We need a small dynamic microphone for toms and snares that clips straight onto the drum's rim. Bands and hire firms are tired of stands crowding the kit. It has to go on with one hand and no tools, with a push of 80 N at most, and come off just as easily. Rims are pressed steel hoops, 1.6 to 2.3 mm thick. Most are about 23 mm high, some as low as 18. Once it's on, the player should be able to shift it at least 30 mm, turn it, and tilt it through at least 50 degrees, all by hand. Neither angle may slip under a 0.5 N m knock, and a 30 N straight pull on the plug mustn't move or damage anything. The same microphone also has to fit 5/8-27 and 3/8-16 stands.

Keep the microphone itself under 120 mm long, without plug or clip, and its head under 50 mm across. The microphone and its joint, off the clip, should weigh under 250 g. It takes a normal three-pin XLR plug to IEC 61076-2-103. The cable, 6 mm thick, should leave away from the player and be held at the clip. No power supply: 600 ohms, 50 Hz to 15 kHz, and it should reject the cymbals behind it. Knocks coming through the rim should be kept out above about 120 Hz. Sticks will hit it, and it lives on sweaty stages and in the bottom of cases.

We're planning 20,000 a year. We have a general audio factory with machining, sheet metal, casting, moulding, finishing and electronics assembly, plus the usual outside suppliers for springs, textiles, rubber, magnets, cable, extrusions and standard hardware.

The designer's answer:

**What pulls on it**

The worst steady load is the snagged cable. The pivot will sit about 30 mm below the capsule's axis, so a 30 N pull along a tail bent by 45 degrees passes 24 mm from it: 30 × 0.024 = 0.72 N m. That governs the tilt joint, above the 0.5 N m knock. The swivel sees no moment from a straight pull, so 0.5 N m governs there.

**Holding a hoop with one hand**

A screw clamp would grip every hoop height equally, but one hand has to hold it while the other turns. I choose a one-piece spring clip in toughened nylon. A hooked lower jaw goes under the hoop, and a notched upper jaw snaps over its top. The outermost notch lies 19 mm above the lower seat, so a 23 mm hoop keeps the jaws sprung by 4 to 5 mm. At an estimated 8 N/mm that is 32 to 40 N of grip. Riding over the ramp opens them 7.3 mm for a moment, about 58 N.

I would like more grip, but stiffness goes with the cube of thickness. A 5.5 mm strip instead of 4.5 mm gives 14.6 N/mm, and 107 N to open them, over the 80 N limit on the push. So 4.5 mm stays, and low hoops still need a pad. A tip on the upper jaw lets a thumb lift it off. A hook on the back, with a 4 mm throat, springs open for the 6 mm cable.

The clip is injection-moulded and parted in its middle plane, with 0.7 degrees of draft and a side core for the slot. Three core pins lighten the thick knots in the upper jaw.

**Slide, swivel and tilt**

One slot can serve both slide and swivel. The clip's arm is an arc of 124 mm radius, and the slot gives the stud 17 degrees, or 35 mm at the arm's inner face. Going up, the pivot rises 36 mm and moves back 27 mm. An M6 thumb screw passes through the slot into a flanged bush in the fork's base, and the flange runs in a track that guides it. About 1 N m on the 22 mm head gives 1/(0.2 × 0.006) = 830 N. The fork bears on the arm at about 8 mm radius, so with friction of 0.2 it holds 0.2 × 830 × 0.008 = 1.3 N m.

A snagged cable bends the arm most with the fork at the top of the slot and the head aimed at the drum. The pull then passes 89 mm from the arm at its gusset: 30 × 0.089 = 2.7 N m. On a 3 mm gusset, with a section modulus of about 60 mm³, that would be 45 MPa, against 40 at yield, and a 2.5 mm rib up the arm's back would see about 52. So the gusset is 6 mm wide and the rib 10. That gives about 92 and 86 mm³, and some 30 MPa in each. They may leave sink marks. At the slot's lower end the moment is still 2.3 N m. The pad behind the slot is 18 mm wide, for about 67 mm³ and 34 MPa; at 15 mm it would be 37.

For tilt, the obvious joint is a fork squeezed onto a lug. The slot needs 0.2 mm of play for assembly, and a cheek 3.5 mm thick and 10.7 mm long takes over 2 kN to bend that far. The knob's force would go into the cheek and not the lug. So the bolt's hexagon head slides in a hexagon hole through the far cheek and presses the lug directly against the near one. No cheek has to bend.

A disc spring keeps about 600 N on while the two 0.5 mm polyester washers settle. Near face: 0.2 × 600 × 6.5 mm = 0.78 N m. Under the head, at about 4.1 mm: 0.49 N m. Together they give about 1.25 N m against 0.72.

The fork's socket is cut 5/8-27. A brass adapter inside it brings the thread down to 3/8-16, which takes the smaller stand or the bush. Both screw out with a flat driver.

**A body with a bent tail**

A straight body, aimed down at the drum, puts the whole plug up behind it, where hands and sticks pass. At 90 degrees the tail would occupy the place of the lug. At 45 degrees it clears the lug, and with the head aimed 45 degrees down the cable leaves level, out over the rim.

A plastic body would not screen the coil. A turned metal one would need a joint at the bend. That leaves a casting. Zinc would let me cast the XLR socket to size: with the core drawn at 0.35 degrees, the bore would go from 16.1 to 15.8 mm over 22 mm. But a zinc body weighs 126 g, and would bring the microphone with fork and adapter to about 307 g, against 250 g. In aluminium the body weighs 51 g, so I take that. At 1 degree, more usual for aluminium, the bore would close to 15.3 mm, so the socket is machined on the slant. The bore is straight, at 16 mm, and the keyway is slotted from the tail's mouth until the cutter runs out into the capsule's room. The head's mouth is bored and tapped M33 x 1, and the lug is milled to 6 mm. The fork is zinc, with its slot milled parallel.

**The capsule**

A 17 mm neodymium ring sits in a soft steel cup with a pole piece on top. The gap is 0.8 mm wide, and the coil has 0.3 mm of room inside and 0.25 mm outside. Centring decides everything here, so one mould core forms both the cup's seat and the diaphragm's seat in the ABS holder, and the cup's outside, recess and rim are turned in one chucking. The diaphragm and its 600 ohm coil come as one unit from a specialist.

Sound from behind enters the rear mesh and passes a cloth and six channels beside the cup to the back of the diaphragm. The cloth's delay lets it cancel. The holder's long skirt encloses about 7.5 cm³ of air, which the dome breathes into through felt.

The whole capsule floats on a soft polyurethane mount, with a 0.6 mm web in front and a 0.8 mm fin behind. I aim for 70 Hz, so isolation starts at 70 × √2 = 99 Hz. The sag is then 9.81/(2π × 70)² = 0.05 mm, and there is about 0.7 mm of room to the grille's foam. A brass lock ring, with a slip washer under it, holds the mount when the grille is off.

**The grille**

Two woven steel meshes, 0.6 mm wire at 2.1 mm pitch, are joined by a brass band, and the rear one is soldered into a threaded brass collar. A rubber ring in the band's groove takes the knocks. Both brass rings are turned from tube and nickel-plated. Foam lines the inside.

**Bought and cut parts**

The XLR insert, meshes, magnet, bush, disc spring, bolt and small screws are bought; the thumb screw and pivot knob are turned from free-cutting steel. Felt, cloth, sponge and polyester washers are cut on steel-rule dies.

**Order of assembly**

Bond magnet and pole piece into the cup, with a sleeve gauge in the open gap. Build up the holder with solder pins, felt, magnet unit, diaphragm, cover, sponge and cloth. Slip on the lock ring, slip washer and mount, then screw on the terminal board. Push the capsule into the body with its leads dropping out through the tail, and screw the ring down. Solder the leads to the insert outside, push it home and lock it with a dog-point screw, which also earths the body. Screw on the grille, already soldered, lined and fitted with its bumper. Screw adapter and bush into the fork, set it over the lug, slide in the friction washers, and add bolt, spring and knob. Last, join the fork to the clip.

**Check against the brief**

- Size: met. 108 mm long, and about 43.8 mm across the stretched bumper.
- Mass: met by calculation, 307 − 126 + 51 = 232 g with fork and adapter, against 250 g. The thumb screw and its washer stay with the clip and aren't counted. To be weighed.
- Push of 80 N: not shown. About 60 N opens the jaws, by estimate; the ramp's slope and friction have to be worked in, and the push tested. Lifting the jaw off again with a thumb is to be tested too.
- Hoops: a 23 mm hoop is gripped, and 1.6 to 2.3 mm of steel fits the notches, which are 7.5 mm wide at the mouth. At 18 to 19 mm there is little or no grip, so the low end is missed. For these a grooved nylon pad must snap round the lower jaw and raise its seat by 5 mm: 18 + 5 = 23 mm, at the cost of a second mould and a loose part. The model that follows doesn't have it: its groove, its snap over the jaw's lip and tooth, and the push with it on have to be worked out. The pad's hold is to be tested, and so is the bare jaws' grip on hoops of 20 to 22 mm. Nylon also creeps, and grip will fade if the clip stays on a tall hoop for months. How much is left must be worked out before release, and the jaw reshaped if it is too little.
- Shift of 30 mm: met, 35 mm.
- Tilt of 50 degrees: met only without a plug, and not shown at the slot's lower end. There it is least, about 60 degrees before the head meets the clip, but on a drum the skin will stop the head sooner. The skin's height has to be worked in, and that end tested. With a plug in, it is missed low on the slot. A third of the way up, a plug 19 mm across meets the arm's tip until the head points some 40 degrees down, and the head meets the clip at about 63, so little over 20 degrees is left. At the top of the slot the plug clears the arm from about level downwards. Clearing it lower down takes a straighter tail, which puts the plug back among hands and sticks; would the buyer accept the full 50 degrees only near the top? The design can't be released before that answer, nor without the pad for low hoops.
- 0.5 N m on both angles: tilt met by calculation, 1.25 N m. The swivel starts at 1.3, but no spring follows the nylon as it creeps. It needs 0.5/(0.2 × 0.008) = 313 N of the 830; what stays has to be worked out. Hand torque and friction to be tested.
- 30 N pull: the tilt holds. A latched plug pulls on the metal body; if the insert took it all, its dog would bear on 2 × 1.1 mm of plastic, 14 MPa. The arm is the weak spot. With the fork at the top of the slot and the head aimed at the drum, it sees about 34 MPa at the slot's lower end, against 40 at yield. That leaves out the stress peak at the slot's end and the thumb screw's squeeze, so it isn't shown to hold. Both have to be worked out, and the pad thickened if need be, before the test in that position. The pull also passes about 120 mm above the lower seat: 30 × 0.12/0.023 = 157 N across the notch, against 40 N of grip. The jaws will shift unless the notch's flanks lock them; these are to be worked out, then tested.
- Stand threads: met. XLR fit: met in the drawn sizes, to be gauged.
- Cable hold: to be tested.
- Isolation above 120 Hz: 99 Hz is the aim along the capsule's axis; sideways it still has to be calculated. To be tested.
- 600 ohms: specified to the coil's supplier, to be measured.
- Frequency range and rejection: not shown. The diaphragm is tuned to 145 Hz, so the response down to 50 Hz has to be worked out with the ports and air chamber. Both to be tested.
- Stick hits and stage wear: to be tested.

One more risk is the coil. With the fits' scatter, some capsules will keep less than 0.15 mm on the tight side, so every one gets a response test.

design.py (build123d, millimetres) builds the pieces and their assembly, and ends with product, the parts list, where each made piece names the folder of its shop programs. Its other words: bodies: what moves as one, the first standing still; joins: how the copies of a body hold; joints: a tree, each at 0 in the pose drawn; after: joints that move first; holds_by: the pair that keeps a setting, or hand, or load; stops: copies that meet at the end of a range; cables: drawn only; order: each copy with the way it comes from, and how far; show: about six seconds of the product at work; stands: false if it is held, hung or bolted down; mounted: what a wall, door or bench holds; comes_out: pulls right out; limbs: a latch, tab or flap that bends as part of its piece; yearly: how many are made in a year; spec: the ratings, loads, sizes and flows of such a product; tolerances: datums, sizes and fits that matter, by piece. Part 1 of 2:

FILE: design.py
"""Dynamic drum microphone on a swivel fork and a snap-on rim clamp."""

from itertools import groupby
from math import copysign, radians, sin, sqrt, tan

from build123d import *


PIVOT_Z, STUD_ANGLE = 85, 34
ELBOW_X, DROP = -3.5, 30.5  # the elbow lies behind and above the pivot

# Clamp
CLAMP_W, CLAMP_T, CLAMP_EDGE, DRAFT = 20, 4.5, 0.4, 0.7
ARM_R, ARM_TIP, ARM_CORNER = 124, 17, 6  # the tip in degrees above the stud
SLOT_UP, SLOT_DOWN = 11, 6  # degrees from the stud
SLOT_W, TRACK_W, TRACK_DEPTH, PAD_W, PAD_H = 6.6, 12, 2.5, 18, 2.5
JAW_R, LIP_R, LIP_ANGLE, THROAT_AT, THROAT_R = 25, 18, 61, (-5.1, 24), 2.7
JAW_INNER_R, LIP_INNER_R, LIP_INNER_ANGLE = 20.3, 13.5, 64
JAW_ROOT, JAW_RISE, NOTCHES, NOTCH_PITCH = (-4.8, 19.5), 7, 4, 9.2
NOTCH = [(0, 0, 0.6), (1.2, 3, 3), (3.6, 5.6, 1.6), (7.3, 2.8, 1.5), (7.5, 0, 0.6)]
SCALLOPS = [(37.4, 0, 1.2), (38, 7, 1), (33.5, 11, 6), (27.8, 7.4, 1.5), (23.5, 9.9, 7), (18.6, 8.5, 1.5), (14.5, 10.1, 9), (10.2, 9.3, 1.5), (6, 10.1, 12), (0.1, 10.4, 1.5), (-1.7, 13.5)]
THUMB_TIP, THUMB_TIP_W = [(30.6, 24.6), (31.5, 23.8), (38.3, 29, 3), (38.6, 35.5, 2), (30.6, 29)], 14
GUSSET, GUSSET_W = [(-14, 49), (-9.3, 42.6, 8), (4.8, 44.3, 5), (12.8, 31.8, 4), (16.5, 30.6), (16.5, 29.5), (-8.5, 29.5)], 6
GUSSET_PANEL_AT, GUSSET_PANEL, PANEL_DEPTH = (-0.3, 37.2), 9.5, 0.4
TOOTH, TOOTH_W = [(12.5, 4.5), (15.8, 6, 3), (19.6, 14.6, 1.4), (22.2, 10.6, 3), (26, 8.4), (20, 2)], 3
HOOK = [(-10.4, 31), (-14, 24.9, 3), (-20, 26, 3.1), (-16.2, 37, 5.5), (-24.2, 40.6, 0.9), (-25.2, 38.7, 0.9), (-18.8, 35.6, 4), (-22.7, 23.8, 5), (-10.3, 23.4, 3)]
BACK_RIB, HOOK_W = [(-5.3, 0.2, 24.5), (15, 0.2), (15, 3), (-1, 10), (-7, 22)], 6
PAD_RIB, PAD_RIB_W, RIB_W = [(-20.2, 49), (-19.1, 46.3), (-14.6, 38.5), (-11.2, 30), (-9, 30), (-16, 49)], 10, 2.5
HOOK_WEB = [(-16.5, 23.9), (-10.9, 23.3, 7), (-8.3, 17), (-7, 17), (-7, 25), (-16.5, 25)]
EJECTOR_MARKS = [(-6.5, 26.5, 5.5), (26, 7.2, 4)]  # x, z, diameter
CORES, CORE_DEPTH = [(-6.7, 26.4, 3), (3, 26.8, 2.5), (12.1, 27.3, 2.5)], 16  # pins from the far side lighten the upper jaw's thickest knots

# Fork, along z with the pivot at its origin
FORK_L, FORK_BASE_R, FORK_TOP_R, FORK_FLAT, SLOT_FLOOR = 29, 13, 12.2, 10, 10.7
FORK_PANEL, FORK_PANEL_AT, PANEL_FRAME = 11.8, 19.5, 1.3
SEAT_R, SEAT_AT, SEAT_FLOOR = 8, 4, 7  # its floor, from the middle plane
STAND_D, STAND_PITCH, STAND_CORE, STAND_THREAD, STAND_DEPTH = 15.875, 25.4 / 27, 14.95, 12.5, 14.5  # 5/8-27 stand thread
ADAPTER_L, ADAPTER_NOSE_D, ADAPTER_NOSE, DRIVER_W, DRIVER_DEPTH = 14.2, 14, 3.5, 1.5, 1.2
SMALL_STAND_D, SMALL_STAND_PITCH, SMALL_STAND_CORE = 9.525, 25.4 / 16, 8  # 3/8-16 stand thread
BUSH_L, BUSH_FLANGE_D, BUSH_FLANGE = 10, 11.6, 2
SCREW_D, SCREW_CORE, SCREW_HOLE = 6, 5, 6.2  # M6
BOLT_L, BOLT_AF, BOLT_HEAD = 20, 10, 4  # ISO 4017 M6
WASHER_D, WASHER_BORE, WASHER_T = 14, 6.4, 1.6  # BS 4320 form C, M6
FRICTION_D, FRICTION_T, CHEEK_PLAY = 18, 0.5, 0.2
DISC_D, DISC_T, DISC_FITTED = 12.5, 0.7, 0.8  # DIN 2093 A 12.5, 1 high when free
THUMB_D, THUMB_NECK_D, THUMB_NECK, THUMB_CONE, THUMB_L, STUD_L, STUD_THREAD = 22, 14.5, 3, 6.5, 15.5, 19, 14
KNOB_D, KNOB_NECK_D, KNOB_NECK, KNOB_CONE, KNOB_L, KNOB_THREAD, KNOB_HOLE = 17, 10, 4.7, 7.7, 15.2, 11, 12.5
EDGE = 0.6

# Body, along x with the elbow at its origin
BODY_L, ELBOW_R, FLARE_AT, FLARE_R, MOUTH_R, BLEND = 45.5, 15, 39.5, 18, 19.4, 2.2
TAIL_L, TAIL_R, TAIL_ANGLE = 26.5, 11, 45
LUG_R, LUG_T, LUG_ROOT_T, LUG_RELIEF_R, LUG_BLEND = 9.5, 6, 6.8, 12.5, 1.5
GRILLE_D, GRILLE_PITCH, GRILLE_THREAD, LEDGE = 33, 1, 11, 12.5  # M33 x 1
ROOM_R, ROOM_END_R, ROOM_NOSE = 14.6, 13, 8
XLR_D, XLR_DEPTH, XLR_FACE = 16, 22, 15  # XLR socket to IEC 61076-2-103
PINS, PIN_D, PIN_L = [(4.05, 0), (-4.05, 0), (0, -3.6)], 2.4, 11  # XLR pins 1, 2 and 3
KEY_ANGLE, KEY_W, KEY_R, KEY_L, LATCH_AT, LATCH = 135, 1.8, 9.2, 27, 4.5, (5, 2.5)  # XLR keyway and latch window
PASSAGE_D, PASSAGE_L, CARRIER_R = 14, 23.5, 7.9
LOCK_AT, LOCK_D, LOCK_L, DOG_D, DOG_L, DOG_HOLE = 19, 3, 8, 2, 1.5, 2.2  # ISO 4028 M3
PIN_TAIL, PIN_CUP_D, PIN_CUP, PIN_PRESS = 3, 1.4, 2.4, 0.08
TAB_T, TAB_W, TAB_AT, TAB_LEG, TAB_EYE_R = 0.4, 3.6, 6.2, 5.2, 2.2

# Grille, along z from the body's mouth
COLLAR_R, COLLAR_L, COLLAR_BORE_R, SPIGOT_L, RELIEF_R, RELIEF_W, RECESS_R = 19.5, 2.6, 15, 5.2, 15.8, 1.5, 18.9
MESH_R, MESH_FOOT, MESH_FOOT_R, MESH_WAIST, NOSE, NOSE_R = 19.8, 1.2, 18.8, 10, 36.2, 14
WIRE_D, WIRE_PITCH, WIRES, WEAVE_TURN = 0.6, 2.1, 17, 25
BAND_AT, BAND_W, BAND_R, GROOVE_R, BUMPER_W, BUMPER_R = 16.5, 4.2, 21, 20.6, 2.6, 21.5
SOLDER_GAP, BUMPER_STRETCH = 0.05, 0.4
LINER_T = 3.2

# Capsule, along z from the body's mouth
CUP_AT, CUP_R, CUP_FLOOR, CUP_CORNER, GAP_R, VENT_D = 10, 11.25, 2.5, 0.5, 9.7, 4.5
MAGNET_R, MAGNET_T, POLE_R, POLE_T = 8.5, 2.5, 8.9, 1.5
COIL_R, COIL_T, COIL_H = 9.2, 0.25, 2
RIM_AT, FILM_T, DOME_T, DOME_H, SURROUND_R, SURROUND_H = 17, 0.009, 0.05, 2.4, 12.4, 0.6
HOLDER_R, RECESS_BORE_R, RECESS_DEPTH, WALL, PILOT_PLAY = 14.5, 13.5, 2.2, 1.5, 0.02
SKIRT_R, SKIRT_WALL, SKIRT_END, SKIRT_TAPER, BOSS_R, PILOT_D, PILOT_L = 9.8, 1.1, -32, 0.4, 2.8, 2.3, 10
PORTS, PORT_ANGLE, PORT_R, FELT_R, FELT_T, FELT_ROOM, CLOTH_T = 6, 30, (11, 12.4), 8, 3, 2.5, 0.3
TAGS, TAG_D, TAG_AT, TAG_L, TAG_HOLE = [(13, 1.4), (13, -1.4)], 1, 5.8, 10, 1.1
NOTCH_R, NOTCH_W, NOTCH_AT, LINK_D, LINK_AT, LINK_HOLE, LEAD_D = 12.2, 5, 13, 0.8, 3.5, 2, 1.2
COVER_ROOM, COVER_T, SPONGE_R, SPONGE_T = 3.2, 1.2, 13.2, 2
MOUNT_LIP, MOUNT_LIP_R, MOUNT_SLEEVE, MOUNT_WEB, MOUNT_FIN, SQUEEZE = 2, 7.5, 1.2, 0.6, 0.8, 0.3
FLANGE_R, FLANGE_BORE_R, FLANGE_FITTED, SLIP_BORE_R, SLIP_T, RING_BORE_R, RING_T, RING_EDGE = 15.9, 14, 2.5, 12.9, 0.5, 13.5, 4, 0.4
BOARD_R, BOARD_T, BOARD_HOLE, BOARD_SCREW = 10, 1, 3.2, (2.9, 9.5)
COIL_PADS, LEAD_PADS = [(5.5, -1.8), (5.5, 1.8)], [(0, -5.8), (0, 5.8)]

# Worked out
LEAN = tan(radians(DRAFT))
ARM_CENTRE = Vector(0, PIVOT_Z) - Vector(FORK_L + ARM_R - LEAN * STAND_D / 2, 0).rotate(Axis.Z, STUD_ANGLE)
JAW_X = ARM_CENTRE.X + sqrt((ARM_R - CLAMP_T + JAW_R) ** 2 - (JAW_R - ARM_CENTRE.Y) ** 2)
PAD_R = ARM_R - CLAMP_T - PAD_H
SLOT_PLANE = Plane(Pos(ARM_CENTRE.X, 0, ARM_CENTRE.Y) * Rot(0, 90 - STUD_ANGLE - (SLOT_UP - SLOT_DOWN) / 2, 0))
WASHER_AT = FORK_L + ARM_R - sqrt(PAD_R**2 - (WASHER_D**2 - SLOT_W**2) / 4) - LEAN * (STAND_D + SLOT_W) / 2
KNOB_POINT = SCREW_CORE / 2 / tan(radians(70))
MESH_T = 2 * WIRE_D
CHEEK = LUG_T / 2 + FRICTION_T
TAIL = Plane(Rot(0, 90 - TAIL_ANGLE, 0) * Pos(0, 0, -TAIL_L))  # at the tail's mouth, z inward
CARRIER_L = XLR_DEPTH - XLR_FACE
MAGNET_AT = CUP_AT + CUP_FLOOR
CUP_TOP = MAGNET_AT + MAGNET_T + POLE_T
STEP_AT = CUP_AT - WALL
BOARD_AT = SKIRT_END - MOUNT_LIP
PLATE_AT = RIM_AT + COVER_ROOM
HOLDER_TOP = CUP_TOP + RECESS_DEPTH
SLIP_AT = FLANGE_FITTED - LEDGE
ADAPTER_AT = STAND_DEPTH - ADAPTER_L - FORK_L
UP = (Align.CENTER, Align.CENTER, Align.MIN)


def outline(*corners):
    """A face through corners (x, y) or (x, y, radius)."""
    with BuildSketch() as sketch:
        Polygon(*[c[:2] for c in corners], align=None)
        for x, y, radius in (c for c in corners if len(c) > 2):
            fillet(sketch.vertices().sort_by_distance((x, y))[0], radius)
    face = sketch.face()
    return face if face.normal_at().Z > 0 else -face


def upright(*corners):
    """An outline in the x-z plane."""
    return Plane.XZ * outline(*corners)


def sector(centre, inner, outer, start, sweep):
    """A piece of a ring."""
    with BuildSketch() as sketch:
        with BuildLine():
            a, b = (CenterArc(centre, r, start, sweep) for r in (inner, outer))
            Line(a @ 0, b @ 0)
            Line(a @ 1, b @ 1)
        make_face()
    face = sketch.face()
    return face if face.normal_at().Z > 0 else -face


def ring(outer, inner, height):
    with BuildPart() as part:
        with BuildSketch():
            Circle(outer)
            if inner:
                Circle(inner, mode=Mode.SUBTRACT)
        extrude(amount=height)
    return part.part


def slot_prism(width, start, taper, radius=PAD_R):
    """The slot's outline at a given width, drawn outward through the arm; it is as long as the stud's travel at radius."""
    with BuildPart() as prism:
        with BuildSketch(SLOT_PLANE.offset(start)):
            SlotCenterToCenter(2 * radius * sin(radians(SLOT_UP + SLOT_DOWN) / 2), width)
        extrude(amount=40, taper=-taper)
    return prism.part


def arm_drum(radius):
    return Pos(ARM_CENTRE.X, 0, ARM_CENTRE.Y) * Solid.make_cylinder(radius, 4 * CLAMP_W, Plane.XZ.offset(-2 * CLAMP_W))


def drafted(face, width, angle, edge=0, tip=0):
    """An outline drawn to both sides of the x-z plane with draft; its edges and the corners of its upper tip are rounded."""
    with BuildPart() as part:
        extrude(face, width / 2)
        draft(part.faces().sort_by(Axis.Z)[1:-1], Plane.XY, angle)
        if tip:
            fillet(part.edges().group_by(Axis.Z)[-1].sort_by(Axis.Y)[-1], tip)
        if edge:
            fillet(part.edges().group_by(Axis.Z)[-1].filter_by(lambda e: not tip or e.center().Y < PIVOT_Z), edge)
        mirror(about=Plane.XY)
    return Plane.XZ * part.part


def track():
    """The groove in the arm's face that guides the stud bush, and the slot in its floor."""
    return slot_prism(TRACK_W, PAD_R, 2, ARM_R) - arm_drum(ARM_R - TRACK_DEPTH) + (slot_prism(SLOT_W, PAD_R - 3, 1) - arm_drum(PAD_R - 0.5))


def make_clamp():
    """The hoop's skirt lies between tooth and lip, 19 below the last notch; its top edge rides one straight ramp in. The jaws spring at 8 N/mm; the hook's throat is 4 wide."""
    bend = Vector(1, 0).get_angle(Vector(JAW_X, JAW_R) - ARM_CENTRE)
    teeth = [(x + k * NOTCH_PITCH, *rest) for k in range(NOTCHES) for x, *rest in NOTCH]
    with BuildSketch() as side:
        with BuildLine():
            ends = []
            for arm_r, jaw_r, lip_r, lip_angle in ((ARM_R - CLAMP_T, JAW_R, LIP_R, LIP_ANGLE), (ARM_R, JAW_INNER_R, LIP_INNER_R, LIP_INNER_ANGLE)):
                arm = CenterArc(ARM_CENTRE, arm_r, bend, STUD_ANGLE + ARM_TIP - bend)
                jaw = JernArc(arm @ 0, -(arm % 0), jaw_r, 90 - bend)
                lip = JernArc(jaw @ 1, jaw % 1, lip_r, lip_angle)
                ends.append((arm @ 1, lip @ 1))
            for pair in zip(*ends):
                Line(*pair)
        make_face()
        fillet(side.vertices().sort_by(Axis.X)[-2:], 1.5)
        with Locations(Pos(*JAW_ROOT) * Rot(0, 0, JAW_RISE)):
            add(outline((-1.5, 3.6), *teeth[2:], *SCALLOPS))
        fillet(side.vertices().sort_by_distance(THROAT_AT)[0], THROAT_R)
    with BuildPart() as clamp:
        add(drafted(side.face(), CLAMP_W, DRAFT, CLAMP_EDGE, ARM_CORNER))
        for corners, width in ((THUMB_TIP, THUMB_TIP_W), (GUSSET, GUSSET_W), (TOOTH, TOOTH_W), (HOOK + BACK_RIB, HOOK_W), (PAD_RIB, PAD_RIB_W), (HOOK_WEB, RIB_W)):
            add(drafted(outline(*corners), width, 2 * DRAFT, CLAMP_EDGE))
        add(drafted(sector(ARM_CENTRE, PAD_R, ARM_R - TRACK_DEPTH, bend, 50), CLAMP_W, DRAFT) & slot_prism(PAD_W, PAD_R - 5, 0, ARM_R))
        add(track(), mode=Mode.SUBTRACT)
        for way in (1, -1):
            with BuildSketch(Plane.XZ.offset(way * (GUSSET_W / 2 - PANEL_DEPTH))):
                with Locations(GUSSET_PANEL_AT):
                    RectangleRounded(GUSSET_PANEL, GUSSET_PANEL, 0.5, rotation=JAW_RISE)
            extrude(amount=way * PANEL_DEPTH, mode=Mode.SUBTRACT)
        with BuildSketch(Plane.XZ.offset(CLAMP_W / 2)):
            for x, z, d in EJECTOR_MARKS:
                with Locations((x, z)):
                    Circle(d / 2)
        extrude(amount=-0.2, mode=Mode.SUBTRACT)
        with BuildSketch(Plane.XZ.offset(-CLAMP_W / 2)):
            for x, z, d in CORES:
                with Locations((x, z)):
                    Circle(d / 2)
        extrude(amount=CORE_DEPTH, taper=DRAFT, mode=Mode.SUBTRACT)
    return clamp.part


def fork_casting():
    with BuildPart() as fork:
        revolve(upright((0, -FORK_L), (FORK_BASE_R, -FORK_L, 0.5), (FORK_TOP_R, 0), (0, 0)), Axis.Z)
        Sphere(FORK_TOP_R, arc_size1=0, align=None)
        under_skin = revolve(upright((0, -FORK_L), (FORK_BASE_R - PANEL_DEPTH, -FORK_L), (FORK_TOP_R - PANEL_DEPTH, 0), (0, 0)), Axis.Z, mode=Mode.PRIVATE)
        with BuildSketch(Plane.XZ):
            with Locations((0, -FORK_PANEL_AT)):
                Rectangle(FORK_PANEL, FORK_PANEL)
                Rectangle(FORK_PANEL - 2 * PANEL_FRAME, FORK_PANEL - 2 * PANEL_FRAME, mode=Mode.SUBTRACT)
        add(extrude(amount=FORK_L, both=True, mode=Mode.PRIVATE) - under_skin, mode=Mode.SUBTRACT)
        with BuildPart(mode=Mode.SUBTRACT) as recess:  # for the knob and its disc spring
            with BuildSketch(Plane.XZ.offset(SEAT_FLOOR)):
                SlotCenterPoint((0, FORK_TOP_R), (0, -SEAT_AT), 2 * SEAT_R)
            extrude(amount=FORK_BASE_R, taper=-5)
            fillet(recess.edges().group_by(Axis.Y)[-1], 1)
        extrude(Plane.YZ * outline((FORK_FLAT, 15), (FORK_FLAT, -9, 2), (15, -14), (15, 15)), FORK_L, both=True, mode=Mode.SUBTRACT)  # far flat
        with BuildSketch(Plane.XZ):  # the bolt's head slides through the far cheek, and cannot turn in it
            RegularPolygon(BOLT_AF / 2, 6, major_radius=False)
        extrude(amount=-FORK_FLAT, taper=-2, mode=Mode.SUBTRACT)
        with BuildSketch(Plane.XZ):
            Circle(SCREW_HOLE / 2)
        extrude(amount=FORK_FLAT, mode=Mode.SUBTRACT)
    return fork.part


def make_fork():
    with BuildPart() as fork:
        add(fork_casting())
        with Locations((0, CHEEK_PLAY / 2, -SLOT_FLOOR)):
            Box(FORK_L, 2 * CHEEK + CHEEK_PLAY, FORK_L, align=UP, mode=Mode.SUBTRACT)
        with Locations((0, 0, -FORK_L)):
            Cylinder(STAND_CORE / 2, STAND_DEPTH, align=UP, mode=Mode.SUBTRACT)
            Cylinder(STAND_D / 2, STAND_THREAD, align=UP, mode=Mode.SUBTRACT)
    return fork.part


def driver_slot():
    with BuildPart() as slot:
        Box(2 * GRILLE_D, DRIVER_W, DRIVER_DEPTH, align=UP)
    return slot.part


def make_adapter():
    """It fits the fork to a 3/8-16 stand, or to the clamp's stud bush."""
    r, bore_r, nose_r, shoulder = STAND_D / 2, SMALL_STAND_D / 2, ADAPTER_NOSE_D / 2, ADAPTER_L - ADAPTER_NOSE
    with BuildPart() as adapter:
        revolve(upright((bore_r, 0), (r - EDGE, 0), (r, EDGE), (r, shoulder - r + nose_r), (nose_r, shoulder), (nose_r, ADAPTER_L), (bore_r, ADAPTER_L)), Axis.Z)
        add(driver_slot(), mode=Mode.SUBTRACT)
    return adapter.part


def make_stud_bush():
    """It takes the thumb screw, and its flange runs in the arm's track."""
    with BuildPart() as bush:
        add(ring(SMALL_STAND_D / 2, SCREW_D / 2, BUSH_L))
        with Locations((0, 0, -BUSH_FLANGE)):
            add(ring(BUSH_FLANGE_D / 2, SCREW_D / 2, BUSH_FLANGE))
            add(driver_slot(), mode=Mode.SUBTRACT)
    return bush.part


def make_thumb_screw():
    """The diamond knurl of its head is drawn plain"""
    r, neck_r, stud_r = THUMB_D / 2, THUMB_NECK_D / 2, SCREW_D / 2
    with BuildPart() as screw:
        revolve(upright((0, -STUD_L), (stud_r - EDGE, -STUD_L), (stud_r, EDGE - STUD_L), (stud_r, 0), (neck_r, 0), (neck_r, THUMB_NECK), (r, THUMB_CONE), (r, THUMB_L - EDGE), (r - EDGE, THUMB_L), (0, THUMB_L)), Axis.Z)
    return screw.part


def make_pivot_knob():
    """Through the disc spring it draws the bolt's head onto the lug, and the lug onto the near cheek. The diamond knurl of its head is drawn plain"""
    r, neck_r = KNOB_D / 2, KNOB_NECK_D / 2
    with BuildPart() as knob:
        revolve(upright((0, KNOB_HOLE + KNOB_POINT), (SCREW_CORE / 2, KNOB_HOLE), (SCREW_CORE / 2, 0), (neck_r, 0), (neck_r, KNOB_NECK), (r, KNOB_CONE), (r, KNOB_L - EDGE), (r - EDGE, KNOB_L), (0, KNOB_L)), Axis.Z)
        Cylinder(SCREW_D / 2, KNOB_THREAD, align=UP, mode=Mode.SUBTRACT)
    return knob.part

def make_disc_spring():
    """Pressed down by 0.2, it keeps 600 N on the lug while the washers settle."""
    bore_r = SCREW_HOLE / 2
    with BuildPart() as disc:
        revolve(upright((bore_r, DISC_FITTED - DISC_T), (DISC_D / 2, 0), (DISC_D / 2, DISC_T), (bore_r, DISC_FITTED)), Axis.Z)
    return disc.part


def make_friction_washer():
    """It lies dry on the bolt, beside the lug."""
    return ring(FRICTION_D / 2, WASHER_BORE / 2, FRICTION_T)

def body_outside(stock=0):
    """Stock lies on the lug's far face, which is milled to fit the fork."""
    up, slope = TAIL.x_dir * -TAIL_R, (FLARE_R - ELBOW_R) / FLARE_AT
    # Sections of the elbow: centre, the way to its crown, half its width
    front = (Vector(BLEND, 0, 0), Vector(0, 0, ELBOW_R + slope * BLEND), ELBOW_R + slope * BLEND)
    corner = (Vector(), Vector(0, 0, ELBOW_R), ELBOW_R)
    end = (TAIL.origin, up, TAIL_R)
    back = [a + (b - a) * (BLEND / (end[0] + end[1] - corner[1]).length * 1.3) for a, b in zip(corner, end)]
    middle = [(a + b * 2 + c) / 4 for a, b, c in zip(front, corner, back)]
    with BuildPart() as body:
        revolve(outline((BLEND, 0), (BLEND, front[2]), (FLARE_AT, FLARE_R, 15), (BODY_L - 0.8, MOUTH_R, 2), (BODY_L, MOUTH_R), (BODY_L, 0)), Axis.X)
        for rings in ((front, middle, back), (back, end)):
            for centre, crown, half in rings:
                with BuildSketch(Plane(centre, x_dir=(0, 1, 0), z_dir=(crown.Z, 0, -crown.X))):
                    Ellipse(half, min(half, crown.length))
            loft()
        fillet(body.faces().filter_by(TAIL).edges(), 0.6)
        x = -ELBOW_X
        with BuildPart() as lug:
            add(drafted(outline((x - LUG_R, -12), (x - LUG_R, -DROP - LUG_R, LUG_R - 0.1), (x + LUG_R, -DROP - LUG_R, LUG_R - 0.1), (x + LUG_R, -17, 4.5), (x + 2 * LUG_R, -14.5), (x + 2 * LUG_R, -12)), LUG_ROOT_T, 2, 1.2))
            for way, face in ((1, LUG_T / 2), (-1, LUG_T / 2 + stock)):
                with BuildSketch(Plane.XZ.offset(way * face)):
                    with Locations((x, -DROP)):
                        Circle(LUG_RELIEF_R)
                extrude(amount=way * LUG_T, mode=Mode.SUBTRACT)
            with Locations(Pos(x, 0, -DROP) * Rot(90, 0, 0)):
                Cylinder(SCREW_HOLE / 2, LUG_ROOT_T, mode=Mode.SUBTRACT)
        fillet(body.edges(Select.NEW), LUG_BLEND)
    return body.part


def body_room():
    """The room for the capsule and the slack of its leads. It ends at the back of the connector's seat."""
    with BuildPart() as room:
        revolve(outline((-ROOM_NOSE, 0), (-ROOM_NOSE, ROOM_END_R - ROOM_NOSE, 2), (0, ROOM_END_R, 6), (BODY_L - LEDGE, ROOM_R), (BODY_L, ROOM_R), (BODY_L, 0)), Axis.X)
        split(bisect_by=TAIL.offset(PASSAGE_L))
    return room.part


def socket_core():
    """Bore, keyway and shoulder of the XLR socket, machined on the slant. The keyway's cutter runs out into the capsule's room."""
    with BuildPart() as core:
        with BuildSketch(TAIL):
            Circle(XLR_D / 2)
        extrude(amount=XLR_DEPTH)
        with BuildSketch(TAIL):
            Rectangle(KEY_R, KEY_W, rotation=KEY_ANGLE, align=(Align.MIN, Align.CENTER))
        extrude(amount=KEY_L)
        with BuildSketch(TAIL.offset(XLR_DEPTH)):
            Circle(PASSAGE_D / 2)
        extrude(amount=PASSAGE_L - XLR_DEPTH, taper=5)
    return core.part


def latch_window():
    with BuildPart() as window:
        with BuildSketch(Plane(TAIL.location * Pos(0, XLR_D / 2 - 2, LATCH_AT) * Rot(-90, 0, 0))):
            SlotOverall(*LATCH)
        extrude(amount=TAIL_R, taper=-3)
    return window.part


def make_body():
    with BuildPart() as body:
        add(body_outside())
        add([body_room(), socket_core(), latch_window()], mode=Mode.SUBTRACT)
        with Locations(Pos(BODY_L, 0, 0) * Rot(0, -90, 0)):
            Cylinder((GRILLE_D - GRILLE_PITCH) / 2, LEDGE, align=UP, mode=Mode.SUBTRACT)
            Cylinder(GRILLE_D / 2, GRILLE_THREAD, align=UP, mode=Mode.SUBTRACT)
        with Locations(TAIL.location * Pos(0, 0, LOCK_AT) * Rot(-90, 0, 0)):
            Cylinder(LOCK_D / 2, 2 * ELBOW_R, align=UP, mode=Mode.SUBTRACT)
    return body.part


def make_collar():
    r = GRILLE_D / 2
    with BuildPart() as collar:
        revolve(upright((COLLAR_BORE_R, -SPIGOT_L), (r - EDGE, -SPIGOT_L), (r, EDGE - SPIGOT_L), (r, -RELIEF_W), (RELIEF_R, -RELIEF_W), (RELIEF_R, 0), (COLLAR_R, 0), (COLLAR_R, COLLAR_L), (RECESS_R, COLLAR_L), (RECESS_R, MESH_FOOT), (COLLAR_BORE_R, MESH_FOOT)), Axis.Z)
    return collar.part


def on_dome(point):
    """The nearest place midway through the front mesh, and the way out of it."""
    flat, crown = Vector(point.X, point.Y), MESH_R - NOSE_R
    core = flat * (crown / max(flat.length, crown)) + Vector(0, 0, min(point.Z, NOSE - NOSE_R))
    out = (point - core).normalized()
    return core + out * (NOSE_R - WIRE_D), out


def on_sleeve(point):
    """The same for the rear mesh, whose weave mirrors the front's."""
    z, out = max(2 * BAND_AT - point.Z, MESH_FOOT + WIRE_D / 2), Vector(point.X, point.Y).normalized()
    narrowing = (MESH_R - MESH_FOOT_R) * (max(MESH_WAIST - z, 0) / (MESH_WAIST - MESH_FOOT)) ** 2
    return out * (MESH_R - WIRE_D - narrowing) + Vector(0, 0, z), out


def crossings():
    """A quarter of the wires' crossings. In the draw the wires keep their pitch, and between the axes the squares shear to diamonds."""
    knots = {(0, 0): on_dome(Vector(0, 0, NOSE))}
    for i in range(1, WIRES):
        point, out = knots[i - 1, 0]
        knots[i, 0] = on_dome(point + Vector(0, 1, 0).cross(out) * WIRE_PITCH)
        knots[0, i] = [v.rotate(Axis.Z, 90) for v in knots[i, 0]]
    for i in range(1, WIRES):
        for j in range(1, WIRES):
            (a, out), (b, _), (last, _) = knots[i - 1, j], knots[i, j - 1], knots[i - 1, j - 1]
            across = (b - a).cross(out + knots[i, j - 1][1]).normalized()
            knots[i, j] = on_dome(last + across * (a + b - last * 2).dot(across))
    return {key: point for key, (point, _) in knots.items()}


def crimped_wire(places):
    """A wire through places (point, the way out of the cloth); its round section is a hexagon"""
    points, hexagon = [point for point, _ in places], RegularPolygon(WIRE_D / 2, 6).wire()
    ways = [b - a for a, b in zip([points[0], *points], [*points[1:], points[-1]])]
    rings = [Plane(point, x_dir=way.cross(out).cross(way), z_dir=way) * hexagon for (point, out), way in zip(places, ways)]
    skin = [Face.make_surface_from_curves(*pair) for a, b in zip(rings, rings[1:]) for pair in zip(a.edges(), b.edges())]
    return Solid(Shell([Face(rings[0]), *skin, Face(rings[-1])]))


def woven(on_form, top):
    """Plain weave, from the band's middle to top: each wire passes over one and under the next."""
    knots, wires, rows = crossings(), [], range(1 - WIRES, WIRES)
    for weft, j in ((weft, j) for weft in (0, 1) for j in rows):
        for inside, run in groupby(rows, lambda i: BAND_AT - 0.2 < knots[abs(i), abs(j)].Z < top):
            places = []
            for i in run if inside else ():
                x, y, z = knots[abs(i), abs(j)]
                point, out = on_form(Vector(copysign(x, i), copysign(y, j), max(z, BAND_AT + WIRE_D / 2)))
                places.append((point + out * (WIRE_D / 2) * (-1) ** (i + j + weft), out))
            if len(places) > 2:
                wires.append(Rot(0, 0, 90 * weft + WEAVE_TURN) * crimped_wire(places))
    return Compound(wires)


def make_front_mesh():
    return woven(on_dome, NOSE)


def make_rear_mesh():
    return woven(on_sleeve, 2 * BAND_AT - MESH_FOOT + 1)


def make_band():
    with BuildPart() as band:
        Cylinder(BAND_R, BAND_W)
        Hole(MESH_R + SOLDER_GAP)
        with Locations((0, 0, -BUMPER_W / 2)):
            add(ring(BUMPER_R, GROOVE_R, BUMPER_W), mode=Mode.SUBTRACT)
    return band.part


def make_bumper():
    """It has its free bore, and is stretched into the band's groove."""
    bore_r = GROOVE_R - BUMPER_STRETCH
    with BuildPart() as bumper:
        revolve(upright((bore_r, -BUMPER_W / 2), (BUMPER_R, -BUMPER_W / 2, 0.6), (BUMPER_R, BUMPER_W / 2, 0.6), (bore_r, BUMPER_W / 2)), Axis.Z)
    return bumper.part


def make_liner():
    """It stands on the collar, and the rear mesh's narrowing squeezes its foot."""
    r, top, inside = MESH_R - MESH_T, NOSE - MESH_T, MESH_T + LINER_T
    with BuildPart() as liner:
        revolve(upright((0, top), (r, top, NOSE_R - MESH_T), (r, BAND_AT), (r - 0.05, MESH_WAIST - 2), (r - 0.15, MESH_FOOT), (MESH_R - inside, MESH_FOOT), (MESH_R - inside - 0.3, NOSE - inside, NOSE_R - inside), (0, NOSE - inside)), Axis.Z)
    return liner.part


def make_cup():
    """Its outside centres the gap in the holder, so outside, recess and rim are cut in one chucking."""
    with BuildPart() as cup:
        revolve(upright((VENT_D / 2, CUP_AT), (CUP_R, CUP_AT, CUP_CORNER), (CUP_R, CUP_TOP), (GAP_R, CUP_TOP), (GAP_R, MAGNET_AT, CUP_CORNER), (VENT_D / 2, MAGNET_AT)), Axis.Z)
    return cup.part


def make_magnet():
    return ring(MAGNET_R, VENT_D / 2, MAGNET_T)


def make_pole_piece():
    """A sleeve gauge in the open gap centres it in the cup while the glue sets."""
    return ring(POLE_R, VENT_D / 2, POLE_T)


def make_voice_coil():
    return ring(COIL_R + COIL_T, COIL_R, COIL_H)


def make_diaphragm():
    """The thin surround gives 0.09 N/mm, which tunes dome and coil to 145 Hz. A patch stiffens the dome. Film and coil come centred on a stiff ring."""
    inner, outer, edge, top = COIL_R - 0.1, COIL_R + COIL_T + 0.1, RECESS_BORE_R - PILOT_PLAY, DOME_H + DOME_T
    with BuildPart() as film:
        with BuildSketch(Plane.XZ):
            with BuildLine():
                for dome, roll in ((0, 0), (DOME_T, FILM_T)):
                    TangentArc((0, DOME_H + dome), (inner, dome), tangent=(1, 0))
                    Line((inner, dome), (outer, roll))
                    SagittaArc((outer, roll), (SURROUND_R, roll), SURROUND_H)
                Line((0, DOME_H), (0, top))
                Polyline((SURROUND_R, 0), (SURROUND_R, CUP_TOP - RIM_AT), (edge, CUP_TOP - RIM_AT), (edge, FILM_T), (SURROUND_R, FILM_T))
            make_face()
        revolve(axis=Axis.Z)
    return film.part


def link_hole():
    """The way into the air chamber for the two links; it is sealed with glue."""
    return Pos(SKIRT_R - 2 * SKIRT_WALL, 0, LINK_AT) * Rot(0, 90, 0) * ring(LINK_HOLE / 2, 0, 2 * HOLDER_R)


def make_holder():
    """The cup's seat and the recess for the diaphragm's ring are formed by one core, and centre the coil in the gap. The long skirt is the air chamber."""
    seat_r, room_r, plate, pilot_end = CUP_R + PILOT_PLAY, SKIRT_R - SKIRT_WALL, CUP_AT - FELT_ROOM, BOARD_AT + PILOT_L
    boss = [(BOSS_R - 0.9, plate), (BOSS_R - 1.2, pilot_end), (PILOT_D / 2 - 0.05, pilot_end), (PILOT_D / 2 + 0.05, BOARD_AT), (BOSS_R, BOARD_AT), (BOSS_R + SKIRT_TAPER, plate - WALL, 0.5)]
    skirt = [(room_r - SKIRT_TAPER, plate - WALL, 0.5), (room_r, SKIRT_END), (SKIRT_R, SKIRT_END), (SKIRT_R + SKIRT_TAPER, STEP_AT)]
    seats = [(HOLDER_R + 0.1, STEP_AT), (HOLDER_R, HOLDER_TOP), (RECESS_BORE_R + 0.1, HOLDER_TOP), (RECESS_BORE_R, RIM_AT), (RECESS_BORE_R, CUP_TOP),
             (seat_r + 0.05, CUP_TOP), (seat_r, CUP_AT + 3), (seat_r, CUP_AT), (FELT_R + 0.1, CUP_AT), (FELT_R, plate)]
    with BuildPart() as holder:
        revolve(upright(*boss, *skirt, *seats), Axis.Z)
        with BuildSketch(Plane.XY.offset(STEP_AT)):
            with PolarLocations(0, PORTS):  # rear ports
                add(sector((0, 0), *PORT_R, 180 / PORTS - PORT_ANGLE / 2, PORT_ANGLE))
            with Locations(*TAGS):
                Circle(TAG_HOLE / 2)
        extrude(amount=RIM_AT, taper=-DRAFT, mode=Mode.SUBTRACT)
        with BuildSketch(Plane.XY.offset(NOTCH_AT)):  # here the coil's ends are soldered to the pins, and potted in glue
            with Locations((NOTCH_R, 0)):
                Rectangle(HOLDER_R, NOTCH_W, align=(Align.MIN, Align.CENTER))
        extrude(amount=NOTCH_AT, taper=-DRAFT, mode=Mode.SUBTRACT)
        with Locations((0, 0, plate - WALL)), PolarLocations((BOSS_R + room_r) / 2, 4, 45):  # vents from the felt to the air chamber
            Cylinder(1, WALL, align=UP, mode=Mode.SUBTRACT)
        add(link_hole(), mode=Mode.SUBTRACT)
    return holder.part


def make_solder_pin():
    return ring(TAG_D / 2, 0, TAG_L)


def make_cover():
    """Its spigot presses the diaphragm's ring into the holder's recess."""
    rim, shoulder, top = RIM_AT + FILM_T, HOLDER_TOP + 0.1, PLATE_AT + COVER_T
    with BuildPart() as cover:
        revolve(upright((0, PLATE_AT), (SURROUND_R, PLATE_AT), (SURROUND_R + 0.05, rim), (RECESS_BORE_R - 0.05, rim), (RECESS_BORE_R, shoulder), (HOLDER_R, shoulder), (HOLDER_R - 0.1, top + SPONGE_T), (SPONGE_R + 0.1, top + SPONGE_T), (SPONGE_R + 0.05, top), (0, top)), Axis.Z)
        Hole(1.5)
        for radius, count in ((5, 6), (9.5, 12)):
            with PolarLocations(radius, count):
                Hole(1.5)
    return cover.part


def make_sponge():
    return ring(SPONGE_R, 0, SPONGE_T)


def make_felt():
    """It has its free thickness; the cup squeezes it by a sixth."""
    return ring(FELT_R, 0, FELT_T)


def cloth_outline():
    return sector((0, 0), SKIRT_R + SKIRT_TAPER + 0.1, HOLDER_R, 10, 340)


def make_port_cloth():
    with BuildPart() as cloth:
        extrude(cloth_outline(), CLOTH_T)
    return cloth.part


def mount_inside():
    """The mount's front and bore, from the flange to the lip."""
    front, web = SLIP_AT + SQUEEZE, MOUNT_WEB - LEDGE
    return [(FLANGE_BORE_R + 0.05, front), (FLANGE_BORE_R, web, 0.4), (SKIRT_R + MOUNT_SLEEVE + 0.2, web, 0.4), (SKIRT_R + MOUNT_SLEEVE + 0.15, front), (SKIRT_R + 0.2, front),
            (SKIRT_R - 0.05, SKIRT_END + SQUEEZE), (MOUNT_LIP_R, SKIRT_END + SQUEEZE), (MOUNT_LIP_R, BOARD_AT)]


def make_mount():
    """The capsule floats on a thin web in front and a fin behind, which bears in the body's bore. The lock ring squeezes the flange, and the board the lip, which shuts the air chamber."""
    sleeve_r, fin = SKIRT_R + MOUNT_SLEEVE, BOARD_AT + MOUNT_FIN
    fin_r = ROOM_END_R + (ROOM_R - ROOM_END_R) * (BODY_L + fin) / (BODY_L - LEDGE) + 0.1
    with BuildPart() as mount:
        revolve(upright(*mount_inside(), (fin_r, BOARD_AT, 0.3), (fin_r, fin, 0.3), (sleeve_r, fin, 0.4), (sleeve_r + 0.2, -LEDGE, 0.4), (FLANGE_R, -LEDGE), (FLANGE_R, SLIP_AT + SQUEEZE)), Axis.Z)
    return mount.part


def make_slip_washer():
    """It keeps the turning lock ring off the rubber."""
    return ring(FLANGE_R, SLIP_BORE_R, SLIP_T)


def make_lock_ring():
    """It holds the capsule in the body when the grille is off. A tubular key turns it by the slot."""
    r = GRILLE_D / 2
    with BuildPart() as lock:
        revolve(upright((RING_BORE_R, 0), (r - RING_EDGE, 0), (r, RING_EDGE), (r, RING_T - RING_EDGE), (r - RING_EDGE, RING_T), (RING_BORE_R, RING_T)), Axis.Z)
        with Locations((0, 0, RING_T - DRIVER_DEPTH)):
            add(driver_slot(), mode=Mode.SUBTRACT)
    return lock.part


def make_board():
    return ring(BOARD_R, BOARD_HOLE / 2, BOARD_T)


def make_carrier():
    with BuildPart() as carrier:
        Cone(CARRIER_R, CARRIER_R - LEAN * CARRIER_L, CARRIER_L, align=UP)
        Box(KEY_R - 0.3, KEY_W - 0.4, CARRIER_L - 1, rotation=(0, 0, KEY_ANGLE), align=(Align.MIN, Align.CENTER, Align.MIN))
        with Locations(*PINS):
            Hole((PIN_D - PIN_PRESS) / 2)
        with Locations((0, TAB_AT, CARRIER_L)):  # bed of the earth tab
            Box(TAB_W + 0.4, XLR_D, TAB_LEG + 0.5, align=(Align.CENTER, Align.MIN, Align.MAX), mode=Mode.SUBTRACT)
        with Locations(Pos(0, TAB_AT - DOG_L, LOCK_AT - XLR_FACE) * Rot(-90, 0, 0)):  # seat of the lock screw's dog point
            Cylinder(DOG_HOLE / 2, XLR_D, align=UP, mode=Mode.SUBTRACT)
    return carrier.part


def make_pin():
    r, end = PIN_D / 2, CARRIER_L + PIN_TAIL
    with BuildPart() as pin:
        revolve(upright((0, -PIN_L), (r, -PIN_L, 1), (r, end), (PIN_CUP_D / 2, end), (PIN_CUP_D / 2, end - PIN_CUP), (0, end - PIN_CUP)), Axis.Z)
    return pin.part


def make_earth_tab():
    x, half = PINS[0][0], TAB_W / 2
    with BuildPart() as tab:
        extrude(outline((-half, TAB_AT - TAB_T), (-half, 3.2), (x - TAB_EYE_R, 2), (x - TAB_EYE_R, -TAB_EYE_R, 2), (x + TAB_EYE_R, -TAB_EYE_R, 2), (x + TAB_EYE_R, 2, 2), (half, 5), (half, TAB_AT - TAB_T)), TAB_T)
        with Locations(PINS[0]):
            Hole(PIN_D / 2)
        with BuildSketch(Plane.YZ):
            add(sector((TAB_AT - TAB_T, -TAB_T), TAB_T, 2 * TAB_T, 0, 90))
            add(outline((TAB_AT, -TAB_T), (TAB_AT, -TAB_LEG), (TAB_AT + TAB_T, -TAB_LEG), (TAB_AT + TAB_T, -TAB_T)))
        extrude(amount=TAB_W / 2, both=True)
        with Locations(Pos(0, TAB_AT, LOCK_AT - XLR_DEPTH) * Rot(90, 0, 0)):
            Cylinder(DOG_HOLE / 2, 4 * TAB_T, mode=Mode.SUBTRACT)
    return tab.part


def make_bolt():
    with BuildPart() as bolt:
        with BuildSketch():
            RegularPolygon(BOLT_AF / 2, 6, major_radius=False)
        extrude(amount=BOLT_HEAD)
        Cylinder(SCREW_D / 2, BOLT_L, rotation=(180, 0, 0), align=UP)
    return bolt.part


def make_washer():
    return ring(WASHER_D / 2, WASHER_BORE / 2, WASHER_T)


def make_lock_screw():
    """Its dog point pins the carrier; its shoulder presses on the earth tab and earths the body."""
    with BuildPart() as screw:
        Cylinder(LOCK_D / 2, LOCK_L - DOG_L, rotation=(180, 0, 0), align=UP)
        Cylinder(DOG_D / 2, LOCK_L, rotation=(180, 0, 0), align=UP)
        with BuildSketch():
            RegularPolygon(0.75, 6, major_radius=False)
        extrude(amount=-2, mode=Mode.SUBTRACT)
    return screw.part


def make_board_screw():
    d, length = BOARD_SCREW
    with BuildPart() as screw:
        revolve(upright((0, -length), (d / 2, 2.3 - length), (d / 2, 0), (2.75, 0), (2.75, 2.4, 1), (0, 2.4)), Axis.Z)
    return screw.part


FORK = Pos(0, 0, PIVOT_Z) * Rot(0, 90 - STUD_ANGLE, 0)
BODY = Pos(ELBOW_X, 0, PIVOT_Z + DROP)
HEAD = BODY * Pos(BODY_L, 0, 0) * Rot(0, 90, 0)
SOCKET = BODY * TAIL.location
BOARD = HEAD * Pos(0, 0, BOARD_AT) * Rot(180, 0, 0)

if __name__ == "__main__":
    friction_washer, solder_pin, pin = make_friction_washer(), make_solder_pin(), make_pin()
    assembly = Compound(children=[
        make_clamp(),  # Clamp-1
        FORK * Pos(0, 0, -WASHER_AT - WASHER_T) * make_washer(),  # Washer-1
        FORK * Pos(0, 0, -WASHER_AT - WASHER_T) * Rot(180, 0, 0) * make_thumb_screw(),  # Thumb screw-1
        FORK * make_fork(),  # Fork-1
        FORK * Pos(0, 0, ADAPTER_AT) * make_adapter(),  # Adapter-1
        FORK * Pos(0, 0, ADAPTER_AT) * make_stud_bush(),  # Stud bush-1
        *[FORK * Pos(0, y, 0) * Rot(90, 0, 0) * friction_washer for y in (CHEEK, -LUG_T / 2)],  # Friction washer
        FORK * Pos(0, CHEEK, 0) * Rot(-90, 0, 0) * make_bolt(),  # Pivot bolt-1
        FORK * Pos(0, -SEAT_FLOOR, 0) * Rot(90, 0, 0) * make_disc_spring(),  # Disc spring-1
        FORK * Pos(0, -SEAT_FLOOR - DISC_FITTED, 0) * Rot(90, 0, 0) * make_pivot_knob(),  # Pivot knob-1
        BODY * make_body(),  # Body-1
        HEAD * make_collar(),  # Collar-1
        HEAD * make_rear_mesh(),  # Rear mesh-1
        HEAD * make_front_mesh(),  # Front mesh-1
        HEAD * Pos(0, 0, BAND_AT) * make_band(),  # Band-1
        HEAD * Pos(0, 0, BAND_AT) * make_bumper(),  # Bumper-1
        HEAD * make_liner(),  # Liner-1
        HEAD * make_mount(),  # Shock mount-1
        HEAD * Pos(0, 0, SLIP_AT) * make_slip_washer(),  # Slip washer-1
        HEAD * Pos(0, 0, SLIP_AT + SLIP_T) * make_lock_ring(),  # Lock ring-1
        HEAD * make_holder(),  # Holder-1
        *[HEAD * Pos(x, y, TAG_AT) * solder_pin for x, y in TAGS],  # Solder pin
        HEAD * Pos(0, 0, CUP_AT - FELT_ROOM) * make_felt(),  # Felt-1
        HEAD * make_cup(),  # Cup-1
        HEAD * Pos(0, 0, MAGNET_AT) * make_magnet(),  # Magnet-1
        HEAD * Pos(0, 0, MAGNET_AT + MAGNET_T) * make_pole_piece(),  # Pole piece-1
        HEAD * Pos(0, 0, RIM_AT - COIL_H) * make_voice_coil(),  # Voice coil-1
        HEAD * Pos(0, 0, RIM_AT) * make_diaphragm(),  # Diaphragm-1
        HEAD * make_cover(),  # Cover-1
        HEAD * Pos(0, 0, PLATE_AT + COVER_T) * make_sponge(),  # Sponge-1
        HEAD * Pos(0, 0, STEP_AT - CLOTH_T) * make_port_cloth(),  # Port cloth-1
        BOARD * make_board(),  # Terminal board-1
        BOARD * Pos(0, 0, BOARD_T) * make_board_screw(),  # Board screw-1
        SOCKET * Pos(0, 0, XLR_FACE) * make_carrier(),  # Pin carrier-1
        *[SOCKET * Pos(x, y, XLR_FACE) * pin for x, y in PINS],  # Contact pin
        SOCKET * Pos(0, 0, XLR_DEPTH) * make_earth_tab(),  # Earth tab-1
        SOCKET * Pos(0, TAB_AT + TAB_T + LOCK_L - DOG_L, LOCK_AT) * Rot(-90, 0, 0) * make_lock_screw(),  # Lock screw-1
    ])


def made(name, material, finish, **more):
    return {name: {"folder": name.lower().replace(" ", "_"), "material": material, "finish": finish, **more}}


def thread(male, d, pitch, start, end):
    return {"male": male, "d": d, "pitch": pitch, "from": start, "to": end}


def at(place, *point):
    return list((place * Pos(*point)).position)


def way(place, *direction):
    return list((place * Pos(*direction)).position - place.position)


STUD, OUTWARD = way(FORK, 0, 0, 1), way(SOCKET, 0, 0, -1)
AHEAD, BEHIND, NEAR, FAR, BELOW = [1, 0, 0], [-1, 0, 0], [0, -1, 0], [0, 1, 0], way(FORK, 0, 0, -1)
PIVOT, TILT = [0, 0, PIVOT_Z], [-2, 146]
GRILLE = ["Collar-1", "Rear mesh-1", "Front mesh-1", "Band-1", "Bumper-1", "Liner-1"]
CAPSULE = [f"{n}-1" for n in ("Shock mount", "Slip washer", "Lock ring", "Holder", "Felt", "Cup", "Magnet", "Pole piece", "Voice coil", "Diaphragm", "Cover", "Sponge", "Port cloth", "Terminal board", "Board screw")]
SOLDER_PINS, FRICTION = ["Solder pin-1", "Solder pin-2"], ["Friction washer-1", "Friction washer-2"]
CONTACTS = ["Contact pin-1", "Contact pin-2", "Contact pin-3"]
CONNECTOR = ["Pin carrier-1", *CONTACTS, "Earth tab-1"]
MOVING_COIL = "polyester diaphragm 9 micron on a 27 mm ring, with voice coil 600 ohm"
XLR_INSERT = "3-pin male XLR insert for microphones, IEC 61076-2-103, with earth tab, pins gold over nickel"


def put(names, source=None, travel=None):
    return {"put": [names] if isinstance(names, str) else names, **({"from": source, "travel": travel} if source else {})}


def wire(d, finish, *points):
    return {"d": d, "finish": finish, "through": [["microphone", at(place, *point), way(place, *heading)] for place, point, heading in points]}


def coil_end(tag):
    """The coil's wire is 0.025 thick, and is glued along the surround; it is drawn thicker"""
    side, out = tag[1], (1, 0, 0)
    return wire(0.15, "copper", (HEAD, (COIL_R + COIL_T, side, RIM_AT - 0.2), out), (HEAD, (CUP_R + 0.5, side, RIM_AT - 0.2), out), (HEAD, (*tag, TAG_AT + TAG_L), (1, 0, -1)))


def link(tag, pad, colour):
    """Stranded wire from a solder pin through the air chamber to the board. All of it floats with the capsule."""
    side, inward, back = copysign(LINK_D / 2, tag[1]), (-1, 0, 0), (0, 0, -1)
    return wire(LINK_D, f"{colour} plastic", (HEAD, (*tag, TAG_AT), back), (HEAD, (CUP_R, side, LINK_AT), inward), (HEAD, (FELT_R, side, LINK_AT), inward), (HEAD, (pad[0], -pad[1], 0), back), (BOARD, (*pad, 0), (0, 0, 1)))


def lead(pad, pin, colour):
    """Its loop lets the insert be drawn out of the tail for soldering."""
    side = copysign(1, -pad[1])
    loop = [(HEAD * Rot(0, 0, side * angle), (9.5 + side, 0, BOARD_AT - depth), (0, side, 0)) for angle, depth in ((160, 3.5), (240, 3.5), (320, 4), (40, 5), (120, 6.5))]
    return wire(LEAD_D, f"{colour} plastic", (BOARD, (*pad, BOARD_T), (0, 0, 1)), *loop, (SOCKET, (*pin, XLR_DEPTH + PIN_TAIL), (0, 0, -1)))


product = {
    "name": "Dynamic drum microphone with rim clamp",
    "yearly": 20000,
    "pieces": {
        **made("Clamp", "PA6", "#24272d plastic"),  # a toughened grade, conditioned in water after moulding
        # Both knobs are zinc-plated with a black passivation, which looks like blackened steel
        **made("Thumb screw", "free-cutting steel 11SMnPb30", "blackened steel", threads=[thread(True, SCREW_D, 1, [0, 0, -STUD_L], [0, 0, STUD_THREAD - STUD_L])]),
        **made("Pivot knob", "free-cutting steel 11SMnPb30", "blackened steel", threads=[thread(False, SCREW_D, 1, [0, 0, 0], [0, 0, KNOB_THREAD])]),
        **made("Fork", "zinc", "#1f2227 paint", threads=[thread(False, STAND_D, STAND_PITCH, [0, 0, -FORK_L], [0, 0, STAND_THREAD - FORK_L])]),
        **made("Adapter", "brass C360", "brass", threads=[thread(True, STAND_D, STAND_PITCH, [0, 0, 0], [0, 0, ADAPTER_L - ADAPTER_NOSE]), thread(False, SMALL_STAND_D, SMALL_STAND_PITCH, [0, 0, 0], [0, 0, ADAPTER_L])]),
        **made("Friction washer", "PET", "black plastic"),
        **made("Body", "aluminium", "#1f2227 paint", threads=[thread(False, GRILLE_D, GRILLE_PITCH, [BODY_L, 0, 0], [BODY_L - GRILLE_THREAD, 0, 0])]),
        **made("Collar", "brass C360", "nickel", threads=[thread(True, GRILLE_D, GRILLE_PITCH, [0, 0, -SPIGOT_L], [0, 0, -RELIEF_W])]),
        **made("Band", "brass C360", "nickel"),
        **made("Bumper", "rubber EPDM", "black rubber"),
        **made("Liner", "foam", "black foam"),
        **made("Shock mount", "TPU", "black rubber"),  # 55 Shore A
        **made("Slip washer", "PET", "clear"),
        **made("Lock ring", "brass C360", "brass", threads=[thread(True, GRILLE_D, GRILLE_PITCH, [0, 0, 0], [0, 0, RING_T])]),
        **made("Holder", "ABS", "black plastic"),
        **made("Felt", "felt", "white felt"),
        **made("Cup", "free-cutting steel 11SMnPb30", "zinc steel"),
        **made("Pole piece", "steel DC01", "zinc steel"),
        **made("Cover", "ABS", "black plastic"),
        **made("Sponge", "foam", "black foam"),
        **made("Port cloth", "fabric", "black fabric"),
        **made("Terminal board", "FR4", "green"),
        # Wire cloth comes formed from the weaver, and the film with its coil as one unit
        "Front mesh": {"bought": "woven wire cloth dome 39.6 x 20, 12 mesh, wire 0.6", "material": "steel", "finish": "nickel", "grams": 6},
        "Rear mesh": {"bought": "woven wire cloth sleeve 39.6 x 15, 12 mesh, wire 0.6", "material": "steel", "finish": "nickel", "grams": 4},
        "Magnet": {"bought": "neodymium ring magnet 17 x 4.5 x 2.5", "material": "neodymium", "finish": "nickel", "grams": 4},
        "Diaphragm": {"bought": MOVING_COIL, "material": "PET", "finish": "clear", "grams": 0.09},  # 0.02 g of it moves
        "Voice coil": {"bought": MOVING_COIL, "material": "copper", "finish": "copper", "grams": 0.09},
        "Solder pin": {"bought": f"solder pin {TAG_D} x {TAG_L}, tinned brass", "material": "brass", "finish": "tin", "grams": 0.07},
        "Pin carrier": {"bought": XLR_INSERT, "material": "PBT-GF30", "finish": "black plastic", "grams": 1.5},
        "Contact pin": {"bought": XLR_INSERT, "material": "brass", "finish": "gold", "grams": 0.8},
        "Earth tab": {"bought": XLR_INSERT, "material": "brass", "finish": "tin", "grams": 0.2},
        "Stud bush": {"bought": "flanged reducer bush 3/8-16 to M6", "material": "brass", "finish": "nickel", "grams": 4,
                      "threads": [thread(True, SMALL_STAND_D, SMALL_STAND_PITCH, [0, 0, 0], [0, 0, BUSH_L]), thread(False, SCREW_D, 1, [0, 0, -BUSH_FLANGE], [0, 0, BUSH_L])]},
        "Disc spring": {"bought": "disc spring washer DIN 2093 A 12.5 x 6.2 x 0.7", "material": "spring steel", "finish": "blackened steel", "grams": 0.5},
        "Pivot bolt": {"bought": f"ISO4017 M6x{BOLT_L}", "finish": "blackened steel"},
        "Washer": {"bought": "washer BS 4320 form C M6, 14 x 6.4 x 1.6", "material": "steel", "finish": "blackened steel", "grams": 1.5},
        "Lock screw": {"bought": f"dog-point set screw ISO 4028 M3 x {LOCK_L} with locking patch", "material": "steel", "finish": "zinc steel", "grams": 0.3,
                       "threads": [thread(True, LOCK_D, 0.5, [0, 0, 0], [0, 0, DOG_L - LOCK_L])]},
        "Board screw": {"bought": "TAPPING 2.9x9.5"},
    },
